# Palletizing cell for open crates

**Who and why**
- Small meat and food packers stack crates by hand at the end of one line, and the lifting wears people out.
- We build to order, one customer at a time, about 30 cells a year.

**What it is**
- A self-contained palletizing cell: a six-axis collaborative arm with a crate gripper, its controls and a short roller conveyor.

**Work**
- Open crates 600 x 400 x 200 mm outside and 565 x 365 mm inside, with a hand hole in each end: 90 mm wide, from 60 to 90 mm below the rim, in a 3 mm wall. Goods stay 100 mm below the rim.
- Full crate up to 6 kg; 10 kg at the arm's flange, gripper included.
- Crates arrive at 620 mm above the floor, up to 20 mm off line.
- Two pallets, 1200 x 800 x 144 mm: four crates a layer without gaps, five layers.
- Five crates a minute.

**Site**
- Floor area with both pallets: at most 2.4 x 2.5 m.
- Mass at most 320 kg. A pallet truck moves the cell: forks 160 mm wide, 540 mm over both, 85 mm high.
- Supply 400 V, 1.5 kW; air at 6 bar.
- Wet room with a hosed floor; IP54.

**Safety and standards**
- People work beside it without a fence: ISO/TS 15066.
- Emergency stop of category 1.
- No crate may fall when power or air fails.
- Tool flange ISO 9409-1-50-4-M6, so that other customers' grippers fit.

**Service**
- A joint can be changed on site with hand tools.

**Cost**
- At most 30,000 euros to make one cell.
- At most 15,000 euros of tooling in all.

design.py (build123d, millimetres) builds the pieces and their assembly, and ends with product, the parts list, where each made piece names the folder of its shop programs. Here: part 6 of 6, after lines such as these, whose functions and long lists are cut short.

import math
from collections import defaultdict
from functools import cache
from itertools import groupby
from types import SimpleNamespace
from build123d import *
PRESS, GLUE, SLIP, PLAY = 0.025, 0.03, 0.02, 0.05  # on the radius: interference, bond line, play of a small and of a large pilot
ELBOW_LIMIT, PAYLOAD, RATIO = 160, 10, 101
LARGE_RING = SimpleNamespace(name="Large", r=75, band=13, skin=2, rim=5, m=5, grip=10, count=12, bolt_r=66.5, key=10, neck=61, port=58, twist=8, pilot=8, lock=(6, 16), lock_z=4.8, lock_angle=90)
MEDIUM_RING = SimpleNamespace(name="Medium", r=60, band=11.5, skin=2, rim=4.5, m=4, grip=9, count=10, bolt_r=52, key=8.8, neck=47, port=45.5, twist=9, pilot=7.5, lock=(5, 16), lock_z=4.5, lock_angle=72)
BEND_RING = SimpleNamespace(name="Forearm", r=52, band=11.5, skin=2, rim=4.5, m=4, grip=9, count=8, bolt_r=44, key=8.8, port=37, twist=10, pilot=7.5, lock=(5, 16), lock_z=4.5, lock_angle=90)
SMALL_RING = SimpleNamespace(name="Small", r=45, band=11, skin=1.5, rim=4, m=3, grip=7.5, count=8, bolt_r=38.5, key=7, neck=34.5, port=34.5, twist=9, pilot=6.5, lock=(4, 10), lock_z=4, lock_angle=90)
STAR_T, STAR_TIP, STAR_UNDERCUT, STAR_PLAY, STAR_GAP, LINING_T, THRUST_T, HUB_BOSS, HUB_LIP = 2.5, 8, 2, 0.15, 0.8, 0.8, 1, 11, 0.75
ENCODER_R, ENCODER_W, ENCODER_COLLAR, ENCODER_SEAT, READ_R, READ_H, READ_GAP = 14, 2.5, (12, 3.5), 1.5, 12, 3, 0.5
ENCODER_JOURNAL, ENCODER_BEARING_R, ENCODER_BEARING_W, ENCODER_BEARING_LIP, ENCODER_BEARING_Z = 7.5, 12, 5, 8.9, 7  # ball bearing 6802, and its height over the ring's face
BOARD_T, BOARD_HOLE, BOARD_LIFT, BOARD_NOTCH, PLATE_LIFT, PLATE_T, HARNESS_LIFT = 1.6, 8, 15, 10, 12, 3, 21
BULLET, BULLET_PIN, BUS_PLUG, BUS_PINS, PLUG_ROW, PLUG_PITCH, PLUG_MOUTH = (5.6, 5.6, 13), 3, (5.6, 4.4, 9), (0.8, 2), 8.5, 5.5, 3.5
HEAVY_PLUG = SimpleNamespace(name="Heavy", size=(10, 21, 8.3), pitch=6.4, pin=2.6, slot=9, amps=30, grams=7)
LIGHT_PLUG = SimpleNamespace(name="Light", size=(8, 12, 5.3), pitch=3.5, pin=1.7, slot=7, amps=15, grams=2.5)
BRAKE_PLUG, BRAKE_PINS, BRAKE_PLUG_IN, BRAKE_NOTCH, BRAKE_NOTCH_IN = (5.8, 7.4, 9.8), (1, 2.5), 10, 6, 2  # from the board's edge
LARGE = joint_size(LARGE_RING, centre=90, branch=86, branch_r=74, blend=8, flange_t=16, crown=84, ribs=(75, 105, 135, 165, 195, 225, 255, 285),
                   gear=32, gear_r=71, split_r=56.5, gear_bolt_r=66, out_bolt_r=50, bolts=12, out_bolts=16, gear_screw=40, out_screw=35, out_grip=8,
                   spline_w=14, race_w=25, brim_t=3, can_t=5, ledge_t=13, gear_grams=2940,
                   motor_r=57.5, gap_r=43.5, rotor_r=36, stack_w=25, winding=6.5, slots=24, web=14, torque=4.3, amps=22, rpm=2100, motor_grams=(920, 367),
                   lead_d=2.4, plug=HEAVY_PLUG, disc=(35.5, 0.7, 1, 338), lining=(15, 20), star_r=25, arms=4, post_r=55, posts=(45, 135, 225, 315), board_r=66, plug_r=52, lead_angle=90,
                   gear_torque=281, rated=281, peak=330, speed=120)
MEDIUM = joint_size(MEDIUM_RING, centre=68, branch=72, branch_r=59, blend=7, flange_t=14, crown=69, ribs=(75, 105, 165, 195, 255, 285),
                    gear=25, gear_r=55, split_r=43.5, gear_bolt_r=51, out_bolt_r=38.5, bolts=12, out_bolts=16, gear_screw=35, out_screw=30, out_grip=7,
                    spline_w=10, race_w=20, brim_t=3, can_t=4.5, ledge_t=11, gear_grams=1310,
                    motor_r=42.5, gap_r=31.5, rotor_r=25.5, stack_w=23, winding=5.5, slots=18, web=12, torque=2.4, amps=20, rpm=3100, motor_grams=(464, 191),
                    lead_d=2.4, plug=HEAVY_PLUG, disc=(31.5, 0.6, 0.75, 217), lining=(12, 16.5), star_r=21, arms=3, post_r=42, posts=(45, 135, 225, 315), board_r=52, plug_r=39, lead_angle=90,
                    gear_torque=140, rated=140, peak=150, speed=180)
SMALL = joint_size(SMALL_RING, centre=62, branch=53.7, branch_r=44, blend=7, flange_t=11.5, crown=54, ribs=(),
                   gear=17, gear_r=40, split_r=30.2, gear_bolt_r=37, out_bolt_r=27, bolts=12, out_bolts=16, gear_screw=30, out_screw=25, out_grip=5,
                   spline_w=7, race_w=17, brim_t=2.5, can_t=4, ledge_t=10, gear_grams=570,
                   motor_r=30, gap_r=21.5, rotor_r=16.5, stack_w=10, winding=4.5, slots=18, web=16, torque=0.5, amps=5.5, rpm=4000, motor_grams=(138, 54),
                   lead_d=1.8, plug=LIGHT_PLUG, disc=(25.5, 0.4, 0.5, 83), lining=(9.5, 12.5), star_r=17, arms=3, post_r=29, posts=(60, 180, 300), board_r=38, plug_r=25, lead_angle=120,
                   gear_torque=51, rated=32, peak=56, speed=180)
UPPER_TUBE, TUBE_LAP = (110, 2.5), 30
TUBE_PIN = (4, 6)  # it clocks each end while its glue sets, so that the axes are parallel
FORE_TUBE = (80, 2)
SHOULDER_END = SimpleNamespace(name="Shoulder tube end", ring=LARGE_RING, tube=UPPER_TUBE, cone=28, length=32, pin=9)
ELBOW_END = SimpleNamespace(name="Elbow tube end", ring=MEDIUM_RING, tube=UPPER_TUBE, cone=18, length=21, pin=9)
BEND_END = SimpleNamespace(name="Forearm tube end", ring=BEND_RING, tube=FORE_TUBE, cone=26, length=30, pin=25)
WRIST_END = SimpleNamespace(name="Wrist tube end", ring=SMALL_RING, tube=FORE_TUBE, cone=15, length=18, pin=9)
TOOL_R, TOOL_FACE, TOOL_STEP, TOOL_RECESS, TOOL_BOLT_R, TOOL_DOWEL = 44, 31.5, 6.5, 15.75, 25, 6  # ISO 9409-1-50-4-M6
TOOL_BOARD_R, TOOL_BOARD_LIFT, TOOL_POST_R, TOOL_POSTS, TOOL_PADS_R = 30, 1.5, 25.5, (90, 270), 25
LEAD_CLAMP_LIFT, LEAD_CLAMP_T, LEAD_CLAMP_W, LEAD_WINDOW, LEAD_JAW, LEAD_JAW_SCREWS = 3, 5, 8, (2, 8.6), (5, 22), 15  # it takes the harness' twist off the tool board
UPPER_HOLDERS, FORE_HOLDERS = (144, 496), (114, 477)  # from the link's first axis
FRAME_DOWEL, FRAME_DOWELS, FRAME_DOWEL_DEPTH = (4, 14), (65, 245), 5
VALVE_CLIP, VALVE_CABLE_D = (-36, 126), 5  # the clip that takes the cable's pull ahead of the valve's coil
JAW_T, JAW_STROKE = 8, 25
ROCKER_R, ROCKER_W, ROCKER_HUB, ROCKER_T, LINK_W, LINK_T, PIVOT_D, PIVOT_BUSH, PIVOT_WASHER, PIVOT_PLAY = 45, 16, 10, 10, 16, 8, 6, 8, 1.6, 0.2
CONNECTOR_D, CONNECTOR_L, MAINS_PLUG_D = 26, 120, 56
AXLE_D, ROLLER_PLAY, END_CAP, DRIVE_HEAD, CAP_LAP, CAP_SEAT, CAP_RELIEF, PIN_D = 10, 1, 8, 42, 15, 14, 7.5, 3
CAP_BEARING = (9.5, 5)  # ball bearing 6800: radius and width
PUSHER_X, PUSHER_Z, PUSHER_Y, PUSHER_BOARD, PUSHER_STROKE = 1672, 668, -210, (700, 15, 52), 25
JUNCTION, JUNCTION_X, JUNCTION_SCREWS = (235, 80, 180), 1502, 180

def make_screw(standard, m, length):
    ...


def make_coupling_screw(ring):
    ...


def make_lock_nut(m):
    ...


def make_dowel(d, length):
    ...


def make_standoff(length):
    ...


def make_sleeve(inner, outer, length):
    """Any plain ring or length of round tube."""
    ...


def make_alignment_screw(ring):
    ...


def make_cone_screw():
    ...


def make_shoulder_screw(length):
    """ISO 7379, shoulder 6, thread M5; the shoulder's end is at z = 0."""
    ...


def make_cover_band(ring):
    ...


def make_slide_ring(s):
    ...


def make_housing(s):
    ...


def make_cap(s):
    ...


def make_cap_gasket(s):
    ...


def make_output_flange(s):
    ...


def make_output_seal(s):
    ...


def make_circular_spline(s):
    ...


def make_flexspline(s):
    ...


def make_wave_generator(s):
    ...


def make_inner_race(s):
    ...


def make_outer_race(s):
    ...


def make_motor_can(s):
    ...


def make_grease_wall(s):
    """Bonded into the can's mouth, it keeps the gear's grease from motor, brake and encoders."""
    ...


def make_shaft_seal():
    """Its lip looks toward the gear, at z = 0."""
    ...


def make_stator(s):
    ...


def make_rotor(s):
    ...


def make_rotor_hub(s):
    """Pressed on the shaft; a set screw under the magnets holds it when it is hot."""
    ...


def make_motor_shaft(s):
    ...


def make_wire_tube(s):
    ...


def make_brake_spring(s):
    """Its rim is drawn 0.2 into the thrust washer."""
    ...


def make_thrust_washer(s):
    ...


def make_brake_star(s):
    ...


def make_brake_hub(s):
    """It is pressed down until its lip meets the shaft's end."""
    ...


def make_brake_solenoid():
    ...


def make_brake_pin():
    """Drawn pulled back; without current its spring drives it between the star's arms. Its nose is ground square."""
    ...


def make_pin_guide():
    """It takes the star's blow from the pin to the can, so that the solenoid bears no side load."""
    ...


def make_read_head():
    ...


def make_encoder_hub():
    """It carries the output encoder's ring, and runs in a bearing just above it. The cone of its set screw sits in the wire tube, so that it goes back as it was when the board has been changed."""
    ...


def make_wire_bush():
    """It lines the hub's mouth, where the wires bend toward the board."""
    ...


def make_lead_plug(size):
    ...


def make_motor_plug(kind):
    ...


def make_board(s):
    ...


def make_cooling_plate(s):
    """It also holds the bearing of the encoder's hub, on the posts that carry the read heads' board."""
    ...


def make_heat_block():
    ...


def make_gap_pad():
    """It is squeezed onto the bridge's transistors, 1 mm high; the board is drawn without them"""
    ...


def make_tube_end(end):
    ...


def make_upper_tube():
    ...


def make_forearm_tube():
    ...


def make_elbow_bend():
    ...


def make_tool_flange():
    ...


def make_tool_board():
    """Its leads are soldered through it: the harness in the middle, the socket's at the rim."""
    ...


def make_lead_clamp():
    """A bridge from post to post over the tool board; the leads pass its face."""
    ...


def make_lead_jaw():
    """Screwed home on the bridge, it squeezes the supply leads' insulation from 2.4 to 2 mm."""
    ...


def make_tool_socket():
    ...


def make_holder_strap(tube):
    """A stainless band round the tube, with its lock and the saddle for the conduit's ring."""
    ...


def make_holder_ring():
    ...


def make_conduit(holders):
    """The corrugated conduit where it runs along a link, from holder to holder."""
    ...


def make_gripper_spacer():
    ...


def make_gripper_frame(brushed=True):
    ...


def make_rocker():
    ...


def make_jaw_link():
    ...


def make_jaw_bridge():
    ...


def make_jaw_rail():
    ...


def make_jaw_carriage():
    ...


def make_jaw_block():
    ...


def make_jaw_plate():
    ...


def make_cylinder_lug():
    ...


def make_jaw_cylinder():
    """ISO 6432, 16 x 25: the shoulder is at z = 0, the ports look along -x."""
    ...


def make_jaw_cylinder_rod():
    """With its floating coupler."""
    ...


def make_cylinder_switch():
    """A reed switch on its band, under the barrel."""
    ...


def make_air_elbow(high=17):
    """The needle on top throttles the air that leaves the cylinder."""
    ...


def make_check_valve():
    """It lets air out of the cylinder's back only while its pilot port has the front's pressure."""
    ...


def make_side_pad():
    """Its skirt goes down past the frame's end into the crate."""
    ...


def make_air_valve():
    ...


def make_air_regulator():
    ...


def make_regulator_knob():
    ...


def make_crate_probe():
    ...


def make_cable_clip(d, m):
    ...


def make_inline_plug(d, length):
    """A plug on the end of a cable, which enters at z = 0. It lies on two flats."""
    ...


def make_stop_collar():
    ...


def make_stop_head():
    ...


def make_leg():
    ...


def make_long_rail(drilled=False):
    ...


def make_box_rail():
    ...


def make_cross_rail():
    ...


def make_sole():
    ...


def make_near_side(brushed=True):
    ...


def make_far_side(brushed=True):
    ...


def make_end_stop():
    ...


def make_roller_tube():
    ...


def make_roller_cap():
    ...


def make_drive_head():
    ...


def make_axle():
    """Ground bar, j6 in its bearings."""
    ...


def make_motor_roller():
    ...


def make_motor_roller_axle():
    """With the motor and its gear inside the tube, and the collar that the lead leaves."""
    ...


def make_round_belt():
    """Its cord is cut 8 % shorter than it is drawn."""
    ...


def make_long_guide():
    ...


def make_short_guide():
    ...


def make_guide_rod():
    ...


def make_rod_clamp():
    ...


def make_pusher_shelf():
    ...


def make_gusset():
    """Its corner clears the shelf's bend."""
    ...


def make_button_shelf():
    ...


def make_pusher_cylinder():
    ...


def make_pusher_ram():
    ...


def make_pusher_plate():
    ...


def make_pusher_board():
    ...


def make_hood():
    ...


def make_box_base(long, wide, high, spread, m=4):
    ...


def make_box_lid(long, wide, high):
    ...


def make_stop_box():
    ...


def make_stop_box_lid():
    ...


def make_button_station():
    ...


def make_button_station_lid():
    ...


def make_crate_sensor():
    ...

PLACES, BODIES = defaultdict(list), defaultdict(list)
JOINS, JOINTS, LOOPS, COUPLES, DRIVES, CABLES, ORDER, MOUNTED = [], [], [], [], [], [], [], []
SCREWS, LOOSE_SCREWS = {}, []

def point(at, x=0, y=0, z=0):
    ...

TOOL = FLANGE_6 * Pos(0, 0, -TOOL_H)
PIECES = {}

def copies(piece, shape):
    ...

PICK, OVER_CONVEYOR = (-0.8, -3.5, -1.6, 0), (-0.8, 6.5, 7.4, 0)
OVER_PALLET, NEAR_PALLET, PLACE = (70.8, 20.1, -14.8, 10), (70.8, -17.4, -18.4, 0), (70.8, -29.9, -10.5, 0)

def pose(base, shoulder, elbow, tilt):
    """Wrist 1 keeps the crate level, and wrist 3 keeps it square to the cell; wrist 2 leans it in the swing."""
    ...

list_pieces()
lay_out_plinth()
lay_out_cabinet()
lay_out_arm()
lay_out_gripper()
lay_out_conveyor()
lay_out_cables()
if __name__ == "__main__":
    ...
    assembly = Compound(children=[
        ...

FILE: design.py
        *copies("Large output seal", make_output_seal(LARGE)),  # Large output seal
        *copies("Large slide ring", make_slide_ring(LARGE)),  # Large slide ring
        *copies("Large cover band", make_cover_band(LARGE_RING)),  # Large cover band
        *copies("Brake solenoid", make_brake_solenoid()),  # Brake solenoid
        *copies("Brake pin", make_brake_pin()),  # Brake pin
        *copies("Pin guide", make_pin_guide()),  # Pin guide
        *copies("Shaft seal", make_shaft_seal()),  # Shaft seal
        *copies("Standoff 15", make_standoff(BOARD_LIFT)),  # Standoff 15
        *copies("Large board", make_board(LARGE)),  # Large board
        *copies("Read head", make_read_head()),  # Read head
        *copies("Board plug", make_lead_plug(BULLET)),  # Board plug
        *copies("Return plug", make_lead_plug(BULLET)),  # Return plug
        *copies("Bus plug", make_lead_plug(BUS_PLUG)),  # Bus plug
        *copies("Heavy motor plug", make_motor_plug(HEAVY_PLUG)),  # Heavy motor plug
        *copies("Light motor plug", make_motor_plug(LIGHT_PLUG)),  # Light motor plug
        *copies("Brake plug", make_lead_plug(BRAKE_PLUG)),  # Brake plug
        *copies("Encoder hub", make_encoder_hub()),  # Encoder hub
        *copies("Output encoder ring", make_sleeve(HUB_BOSS, ENCODER_R, ENCODER_W)),  # Output encoder ring
        *copies("Encoder bearing outer ring", make_sleeve(9.2, ENCODER_BEARING_R, ENCODER_BEARING_W)),  # Encoder bearing outer ring
        *copies("Encoder bearing inner ring", make_sleeve(ENCODER_JOURNAL, 8.95, ENCODER_BEARING_W)),  # Encoder bearing inner ring
        *copies("Wire bush", make_wire_bush()),  # Wire bush
        *copies("Large cooling plate", make_cooling_plate(LARGE)),  # Large cooling plate
        *copies("Heat block", make_heat_block()),  # Heat block
        *copies("Gap pad", make_gap_pad()),  # Gap pad
        *copies("Large cap", make_cap(LARGE)),  # Large cap
        *copies("Large cap gasket", make_cap_gasket(LARGE)),  # Large cap gasket
        *copies("Medium motor can", make_motor_can(MEDIUM)),  # Medium motor can
        *copies("Medium stator", make_stator(MEDIUM)),  # Medium stator
        *copies("Medium motor shaft", make_motor_shaft(MEDIUM)),  # Medium motor shaft
        *copies("Medium rotor hub", make_rotor_hub(MEDIUM)),  # Medium rotor hub
        *copies("Medium rotor", make_rotor(MEDIUM)),  # Medium rotor
        *copies("Medium brake star", make_brake_star(MEDIUM)),  # Medium brake star
        *copies("Medium brake lining", make_sleeve(*MEDIUM.lining, LINING_T)),  # Medium brake lining
        *copies("Medium brake spring", make_brake_spring(MEDIUM)),  # Medium brake spring
        *copies("Medium thrust washer", make_thrust_washer(MEDIUM)),  # Medium thrust washer
        *copies("Medium grease wall", make_grease_wall(MEDIUM)),  # Medium grease wall
        *copies("Medium brake hub", make_brake_hub(MEDIUM)),  # Medium brake hub
        *copies("Medium output flange", make_output_flange(MEDIUM)),  # Medium output flange
        *copies("Medium wire tube", make_wire_tube(MEDIUM)),  # Medium wire tube
        *copies("Medium wave generator", make_wave_generator(MEDIUM)),  # Medium wave generator
        *copies("Medium flexspline", make_flexspline(MEDIUM)),  # Medium flexspline
        *copies("Medium circular spline", make_circular_spline(MEDIUM)),  # Medium circular spline

        *copies("Medium output bearing outer ring", make_outer_race(MEDIUM)),  # Medium output bearing outer ring
        *copies("Medium output bearing inner ring", make_inner_race(MEDIUM)),  # Medium output bearing inner ring
        *copies("Medium housing", make_housing(MEDIUM)),  # Medium housing
        *copies("Medium output seal", make_output_seal(MEDIUM)),  # Medium output seal
        *copies("Medium slide ring", make_slide_ring(MEDIUM)),  # Medium slide ring
        *copies("Medium cover band", make_cover_band(MEDIUM_RING)),  # Medium cover band
        *copies("Medium board", make_board(MEDIUM)),  # Medium board
        *copies("Standoff 12", make_standoff(PLATE_LIFT)),  # Standoff 12
        *copies("Medium cooling plate", make_cooling_plate(MEDIUM)),  # Medium cooling plate
        *copies("Medium cap", make_cap(MEDIUM)),  # Medium cap
        *copies("Medium cap gasket", make_cap_gasket(MEDIUM)),  # Medium cap gasket
        *copies("Coupling screw M4", make_coupling_screw(MEDIUM_RING)),  # Coupling screw M4
        *copies("Small motor can", make_motor_can(SMALL)),  # Small motor can
        *copies("Small stator", make_stator(SMALL)),  # Small stator
        *copies("Small motor shaft", make_motor_shaft(SMALL)),  # Small motor shaft
        *copies("Small rotor hub", make_rotor_hub(SMALL)),  # Small rotor hub
        *copies("Small rotor", make_rotor(SMALL)),  # Small rotor
        *copies("Small brake star", make_brake_star(SMALL)),  # Small brake star
        *copies("Small brake lining", make_sleeve(*SMALL.lining, LINING_T)),  # Small brake lining
        *copies("Small brake spring", make_brake_spring(SMALL)),  # Small brake spring
        *copies("Small thrust washer", make_thrust_washer(SMALL)),  # Small thrust washer
        *copies("Small grease wall", make_grease_wall(SMALL)),  # Small grease wall
        *copies("Small brake hub", make_brake_hub(SMALL)),  # Small brake hub
        *copies("Small output flange", make_output_flange(SMALL)),  # Small output flange
        *copies("Small wire tube", make_wire_tube(SMALL)),  # Small wire tube
        *copies("Small wave generator", make_wave_generator(SMALL)),  # Small wave generator
        *copies("Small flexspline", make_flexspline(SMALL)),  # Small flexspline
        *copies("Small circular spline", make_circular_spline(SMALL)),  # Small circular spline
        *copies("Small output bearing outer ring", make_outer_race(SMALL)),  # Small output bearing outer ring
        *copies("Small output bearing inner ring", make_inner_race(SMALL)),  # Small output bearing inner ring
        *copies("Small housing", make_housing(SMALL)),  # Small housing
        *copies("Small output seal", make_output_seal(SMALL)),  # Small output seal
        *copies("Small slide ring", make_slide_ring(SMALL)),  # Small slide ring
        *copies("Small cover band", make_cover_band(SMALL_RING)),  # Small cover band
        *copies("Small board", make_board(SMALL)),  # Small board
        *copies("Small cooling plate", make_cooling_plate(SMALL)),  # Small cooling plate
        *copies("Small cap", make_cap(SMALL)),  # Small cap
        *copies("Small cap gasket", make_cap_gasket(SMALL)),  # Small cap gasket
        *copies("Coupling screw M3", make_coupling_screw(SMALL_RING)),  # Coupling screw M3
        *copies("Upper tube", make_upper_tube()),  # Upper tube
        *copies("Upper strap", make_holder_strap(UPPER_TUBE)),  # Upper strap
        *copies("Upper conduit ring", make_holder_ring()),  # Upper conduit ring
        *copies("Upper conduit", make_conduit(UPPER_HOLDERS)),  # Upper conduit
        *copies("Shoulder tube end", make_tube_end(SHOULDER_END)),  # Shoulder tube end
        *copies("Elbow tube end", make_tube_end(ELBOW_END)),  # Elbow tube end
        *copies("Forearm tube", make_forearm_tube()),  # Forearm tube
        *copies("Forearm strap", make_holder_strap(FORE_TUBE)),  # Forearm strap
        *copies("Forearm conduit ring", make_holder_ring()),  # Forearm conduit ring
        *copies("Forearm conduit", make_conduit(FORE_HOLDERS)),  # Forearm conduit
        *copies("Forearm tube end", make_tube_end(BEND_END)),  # Forearm tube end
        *copies("Forearm cover band", make_cover_band(BEND_RING)),  # Forearm cover band
        *copies("Wrist tube end", make_tube_end(WRIST_END)),  # Wrist tube end
        *copies("Elbow bend", make_elbow_bend()),  # Elbow bend
        *copies("Tool flange", make_tool_flange()),  # Tool flange
        *copies("Tool socket", make_tool_socket()),  # Tool socket
        *copies("Tool board", make_tool_board()),  # Tool board
        *copies("Board spacer", make_sleeve(1.6, 3, TOOL_BOARD_LIFT)),  # Board spacer
        *copies("Clamp spacer", make_sleeve(1.6, 3, LEAD_CLAMP_LIFT)),  # Clamp spacer
        *copies("Lead clamp", make_lead_clamp()),  # Lead clamp
        *copies("Lead jaw", make_lead_jaw()),  # Lead jaw
        *copies("Tube pin", make_dowel(*TUBE_PIN)),  # Tube pin
        *copies("Alignment screw M6", make_alignment_screw(LARGE_RING)),  # Alignment screw M6
        *copies("Alignment screw M5", make_alignment_screw(MEDIUM_RING)),  # Alignment screw M5
        *copies("Alignment screw M4", make_alignment_screw(SMALL_RING)),  # Alignment screw M4
        *copies("Gripper spacer", make_gripper_spacer()),  # Gripper spacer
        *copies("Tool dowel", make_dowel(TOOL_DOWEL, 14)),  # Tool dowel
        *copies("Gripper frame", make_gripper_frame()),  # Gripper frame
        *copies("Jaw rail", make_jaw_rail()),  # Jaw rail
        *copies("Jaw carriage", make_jaw_carriage()),  # Jaw carriage
        *copies("Jaw block", make_jaw_block()),  # Jaw block
        *copies("Jaw cylinder", make_jaw_cylinder()),  # Jaw cylinder
        *copies("Jaw cylinder rod", make_jaw_cylinder_rod()),  # Jaw cylinder rod
        *copies("Cylinder switch", make_cylinder_switch()),  # Cylinder switch
        *copies("Air elbow", make_air_elbow()),  # Air elbow
        *copies("Check valve", make_check_valve()),  # Check valve
        *copies("Cylinder lug", make_cylinder_lug()),  # Cylinder lug
        *copies("Lock nut M6", make_lock_nut(6)),  # Lock nut M6
        *copies("Jaw plate", make_jaw_plate()),  # Jaw plate
        *copies("Jaw bridge", make_jaw_bridge()),  # Jaw bridge
        *copies("Rocker", make_rocker()),  # Rocker
        *copies("Rocker bush", make_sleeve(PIVOT_D / 2 + SLIP, PIVOT_BUSH / 2, ROCKER_T)),  # Rocker bush
        *copies("Jaw link", make_jaw_link()),  # Jaw link
        *copies("Washer M6", make_sleeve(3.2, 6, PIVOT_WASHER)),  # Washer M6
        *copies("Shoulder screw 6x10", make_shoulder_screw(10)),  # Shoulder screw 6x10
        *copies("Shoulder screw 6x12", make_shoulder_screw(12)),  # Shoulder screw 6x12
        *copies("Frame dowel", make_dowel(*FRAME_DOWEL)),  # Frame dowel
        *copies("Side pad", make_side_pad()),  # Side pad
        *copies("Air valve", make_air_valve()),  # Air valve
        *copies("Valve cable clip", make_cable_clip(VALVE_CABLE_D, 4)),  # Valve cable clip
        *copies("Air regulator", make_air_regulator()),  # Air regulator
        *copies("Regulator knob", make_regulator_knob()),  # Regulator knob
        *copies("Crate probe", make_crate_probe()),  # Crate probe
        *copies("Sole", make_sole()),  # Sole
        *copies("Leg", make_leg()),  # Leg
        *copies("Long rail", make_long_rail()),  # Long rail
        *copies("Box rail", make_box_rail()),  # Box rail
        *copies("Cross rail", make_cross_rail()),  # Cross rail
        *copies("Junction box", make_box_base(JUNCTION[0], JUNCTION[2], JUNCTION[1] - 20, JUNCTION_SCREWS / 2, 5)),  # Junction box
        *copies("Junction box lid", make_box_lid(JUNCTION[0], JUNCTION[2], 20)),  # Junction box lid
        *copies("Near side", make_near_side()),  # Near side
        *copies("Far side", make_far_side()),  # Far side
        *copies("End stop", make_end_stop()),  # End stop
        *copies("Roller tube", make_roller_tube()),  # Roller tube
        *copies("Roller cap", make_roller_cap()),  # Roller cap
        *copies("Drive head", make_drive_head()),  # Drive head
        *copies("Roller pin", make_dowel(PIN_D, 6)),  # Roller pin
        *copies("Axle", make_axle()),  # Axle
        *copies("Roller bearing outer ring", make_sleeve(6.7, *CAP_BEARING)),  # Roller bearing outer ring
        *copies("Roller bearing inner ring", make_sleeve(AXLE_D / 2, 6.45, CAP_BEARING[1])),  # Roller bearing inner ring
        *copies("Motor roller", make_motor_roller()),  # Motor roller
        *copies("Motor roller axle", make_motor_roller_axle()),  # Motor roller axle
        *copies("Round belt", make_round_belt()),  # Round belt
        *copies("Rod clamp", make_rod_clamp()),  # Rod clamp
        *copies("Guide rod", make_guide_rod()),  # Guide rod
        *copies("Short guide", make_short_guide()),  # Short guide
        *copies("Long guide", make_long_guide()),  # Long guide
        *copies("Crate sensor", make_crate_sensor()),  # Crate sensor
        *copies("Pusher shelf", make_pusher_shelf()),  # Pusher shelf
        *copies("Gusset", make_gusset()),  # Gusset
        *copies("Button shelf", make_button_shelf()),  # Button shelf
        *copies("Pusher cylinder", make_pusher_cylinder()),  # Pusher cylinder
        *copies("Pusher ram", make_pusher_ram()),  # Pusher ram
        *copies("Stop box", make_stop_box()),  # Stop box
        *copies("Stop box lid", make_stop_box_lid()),  # Stop box lid
        *copies("Stop collar", make_stop_collar()),  # Stop collar
        *copies("Stop head", make_stop_head()),  # Stop head
        *copies("Button station", make_button_station()),  # Button station
        *copies("Button station lid", make_button_station_lid()),  # Button station lid
        *copies("Pusher plate", make_pusher_plate()),  # Pusher plate
        *copies("Pusher board", make_pusher_board()),  # Pusher board
        *copies("Hood", make_hood()),  # Hood
        *copies("Mains plug", make_inline_plug(MAINS_PLUG_D, 130)),  # Mains plug
        *copies("Arm connector", make_inline_plug(CONNECTOR_D, CONNECTOR_L)),  # Arm connector
        *copies("Button screw M3x6", make_screw("ISO7380", 3, 6)),  # Button screw M3x6
        *copies("Button screw M3x8", make_screw("ISO7380", 3, 8)),  # Button screw M3x8
        *copies("Button screw M3x16", make_screw("ISO7380", 3, 16)),  # Button screw M3x16
        *copies("Button screw M3x20", make_screw("ISO7380", 3, 20)),  # Button screw M3x20
        *copies("Button screw M4x10", make_screw("ISO7380", 4, 10)),  # Button screw M4x10
        *copies("Button screw M4x12", make_screw("ISO7380", 4, 12)),  # Button screw M4x12
        *copies("Button screw M4x16", make_screw("ISO7380", 4, 16)),  # Button screw M4x16
        *copies("Button screw M4x25", make_screw("ISO7380", 4, 25)),  # Button screw M4x25
        *copies("Button screw M4x8", make_screw("ISO7380", 4, 8)),  # Button screw M4x8
        *copies("Button screw M5x10", make_screw("ISO7380", 5, 10)),  # Button screw M5x10
        *copies("Button screw M5x12", make_screw("ISO7380", 5, 12)),  # Button screw M5x12
        *copies("Button screw M5x16", make_screw("ISO7380", 5, 16)),  # Button screw M5x16
        *copies("Button screw M5x8", make_screw("ISO7380", 5, 8)),  # Button screw M5x8
        *copies("Button screw M6x12", make_screw("ISO7380", 6, 12)),  # Button screw M6x12
        *copies("Cap screw M2x5", make_screw("ISO4762", 2, 5)),  # Cap screw M2x5
        *copies("Cap screw M2x10", make_screw("ISO4762", 2, 10)),  # Cap screw M2x10
        *copies("Cap screw M3x10", make_screw("ISO4762", 3, 10)),  # Cap screw M3x10
        *copies("Cap screw M3x25", make_screw("ISO4762", 3, 25)),  # Cap screw M3x25
        *copies("Cap screw M3x30", make_screw("ISO4762", 3, 30)),  # Cap screw M3x30
        *copies("Cap screw M4x14", make_screw("ISO4762", 4, 14)),  # Cap screw M4x14
        *copies("Cap screw M4x16", make_screw("ISO4762", 4, 16)),  # Cap screw M4x16
        *copies("Cap screw M4x20", make_screw("ISO4762", 4, 20)),  # Cap screw M4x20
        *copies("Cap screw M4x30", make_screw("ISO4762", 4, 30)),  # Cap screw M4x30
        *copies("Cap screw M4x35", make_screw("ISO4762", 4, 35)),  # Cap screw M4x35
        *copies("Cap screw M5x12", make_screw("ISO4762", 5, 12)),  # Cap screw M5x12
        *copies("Cap screw M5x20", make_screw("ISO4762", 5, 20)),  # Cap screw M5x20
        *copies("Cap screw M5x35", make_screw("ISO4762", 5, 35)),  # Cap screw M5x35
        *copies("Cap screw M5x40", make_screw("ISO4762", 5, 40)),  # Cap screw M5x40
        *copies("Cap screw M6x16", make_screw("ISO4762", 6, 16)),  # Cap screw M6x16
        *copies("Cap screw M6x20", make_screw("ISO4762", 6, 20)),  # Cap screw M6x20
        *copies("Cap screw M8x25", make_screw("ISO4762", 8, 25)),  # Cap screw M8x25
        *copies("Hexagon screw M6x16", make_screw("ISO4017", 6, 16)),  # Hexagon screw M6x16
        *copies("Cone screw M2x4", make_cone_screw()),  # Cone screw M2x4
        *copies("Set screw M4x4", make_screw("ISO4026", 4, 4)),  # Set screw M4x4
    ])

    product = {
        "name": "FPR 100 palletizing cell with a six-axis collaborative arm",
        "yearly": 30,
        "pieces": {**PIECES, **SCREWS},
        "bodies": BODIES,
        "joins": JOINS,
        "joints": JOINTS,
        "loops": LOOPS,
        "couples": COUPLES,
        "drives": DRIVES,
        # The arm's 10 kg include the gripper's 2.8; here they are counted on top of it
        "tools": [{"on": "Tool flange-1", "at": point(TOOL), "payload_kg": PAYLOAD}],
        # Rails. 400 V 3~ with neutral, 16 A: plug, mains cable, isolator and breaker C10, each with a neutral pole; the earth core ends on an earth bar.
        #   From the bars, one lead each goes to the controller, the power supply, the terminal row, the deck, the isolator's panel and both doors;
        #   the arm cable's earth core ends in the foot. The conveyor has only 24 V.
        #   230 V from the breaker: L1 and neutral to the power supply (1 A), L2 and neutral to the controller (6 A). L3 is spare.
        #   48 V 25 A from the controller's electronic fuse: arm cable and connector, then red and black from board to board through every hollow shaft, to the tool board; the white pair is the RS-485 bus.
        #   24 V 5 A from the power supply: terminal row; safety relay; through the contactor to the motor roller and the valve island.
        #   24 V 0.5 A from the tool board: by the tool socket to the crate probe and the two cylinder switches, which come back on its three inputs.
        # Each joint's board: three phases to its motor (26, 19 or 10 A at peak torque), 48 V by the brake plug to its solenoid, 3.3 V and SPI to the two read heads that it carries.
        #   The solenoid gets the full 48 V for 0.1 s to pull its pin back, and then 15 % of them, chopped, to hold it.
        #   Each phase's current is read at a 2 milliohm shunt by an amplifier, through two tracks of its own.
        # Controller's terminals, by the terminal row (25 of its 36 ways, the rest for returns): two buttons, two lamps, two pallet sensors, the pressure switch,
        #   the valve island and the gripper's valve; by the junction box: motor roller, three crate sensors, button station.
        # Stop, category 1: the buttons on pendant and conveyor open two channels. The safety relay drops the contactor at once, and the controller brakes all joints by their motors;
        #   0.5 s later the relay's delayed contacts cut the 48 V, and the pins drop into the standing stars. Only if the power fails do they catch at speed, and the linings slip.
        # Air, 6 bar: inlet, service unit, valve island; from there the pusher, and by the conduit the gripper's regulator, valve and cylinders. A throttle in each port sets 100 mm/s.
        #   Without current the gripper's valve stays as it is; without air the check valves keep the jaws spread, and the fingers' lips keep the crate.
        # The vents are filters without fans.
        "cables": CABLES,
        "order": ORDER,
        "stands": False,
        "mounted": MOUNTED,
        "show": [
            {"move": {"roller 9": 720}, "seconds": 0.7, "steady": True},
            {"move": {"pusher": PUSHER_STROKE}, "seconds": 0.3},
            {"move": {"pusher": 0, **pose(*PICK)}, "seconds": 0.6},
            {"move": {"outer jaw": JAW_STROKE}, "seconds": 0.3},
            {"move": pose(*OVER_CONVEYOR), "seconds": 0.7},
            {"move": pose(*OVER_PALLET), "seconds": 1.2},
            {"move": pose(*NEAR_PALLET), "seconds": 0.8},
            {"move": pose(*PLACE), "seconds": 0.5},
            {"move": {"outer jaw": 0}, "seconds": 0.3},
            {"move": pose(*NEAR_PALLET), "seconds": 0.4},
            {"move": pose(*OVER_PALLET), "seconds": 0.7},
            {"move": pose(0, 0, 0, 0), "seconds": 1.1},
        ],
        "spec": {"grams": 290000, "volts": 400, "watts": 1500, "mates": [["Foot-1", "PCD 170"], ["Tool flange-1", "PCD 50"]]},
    }
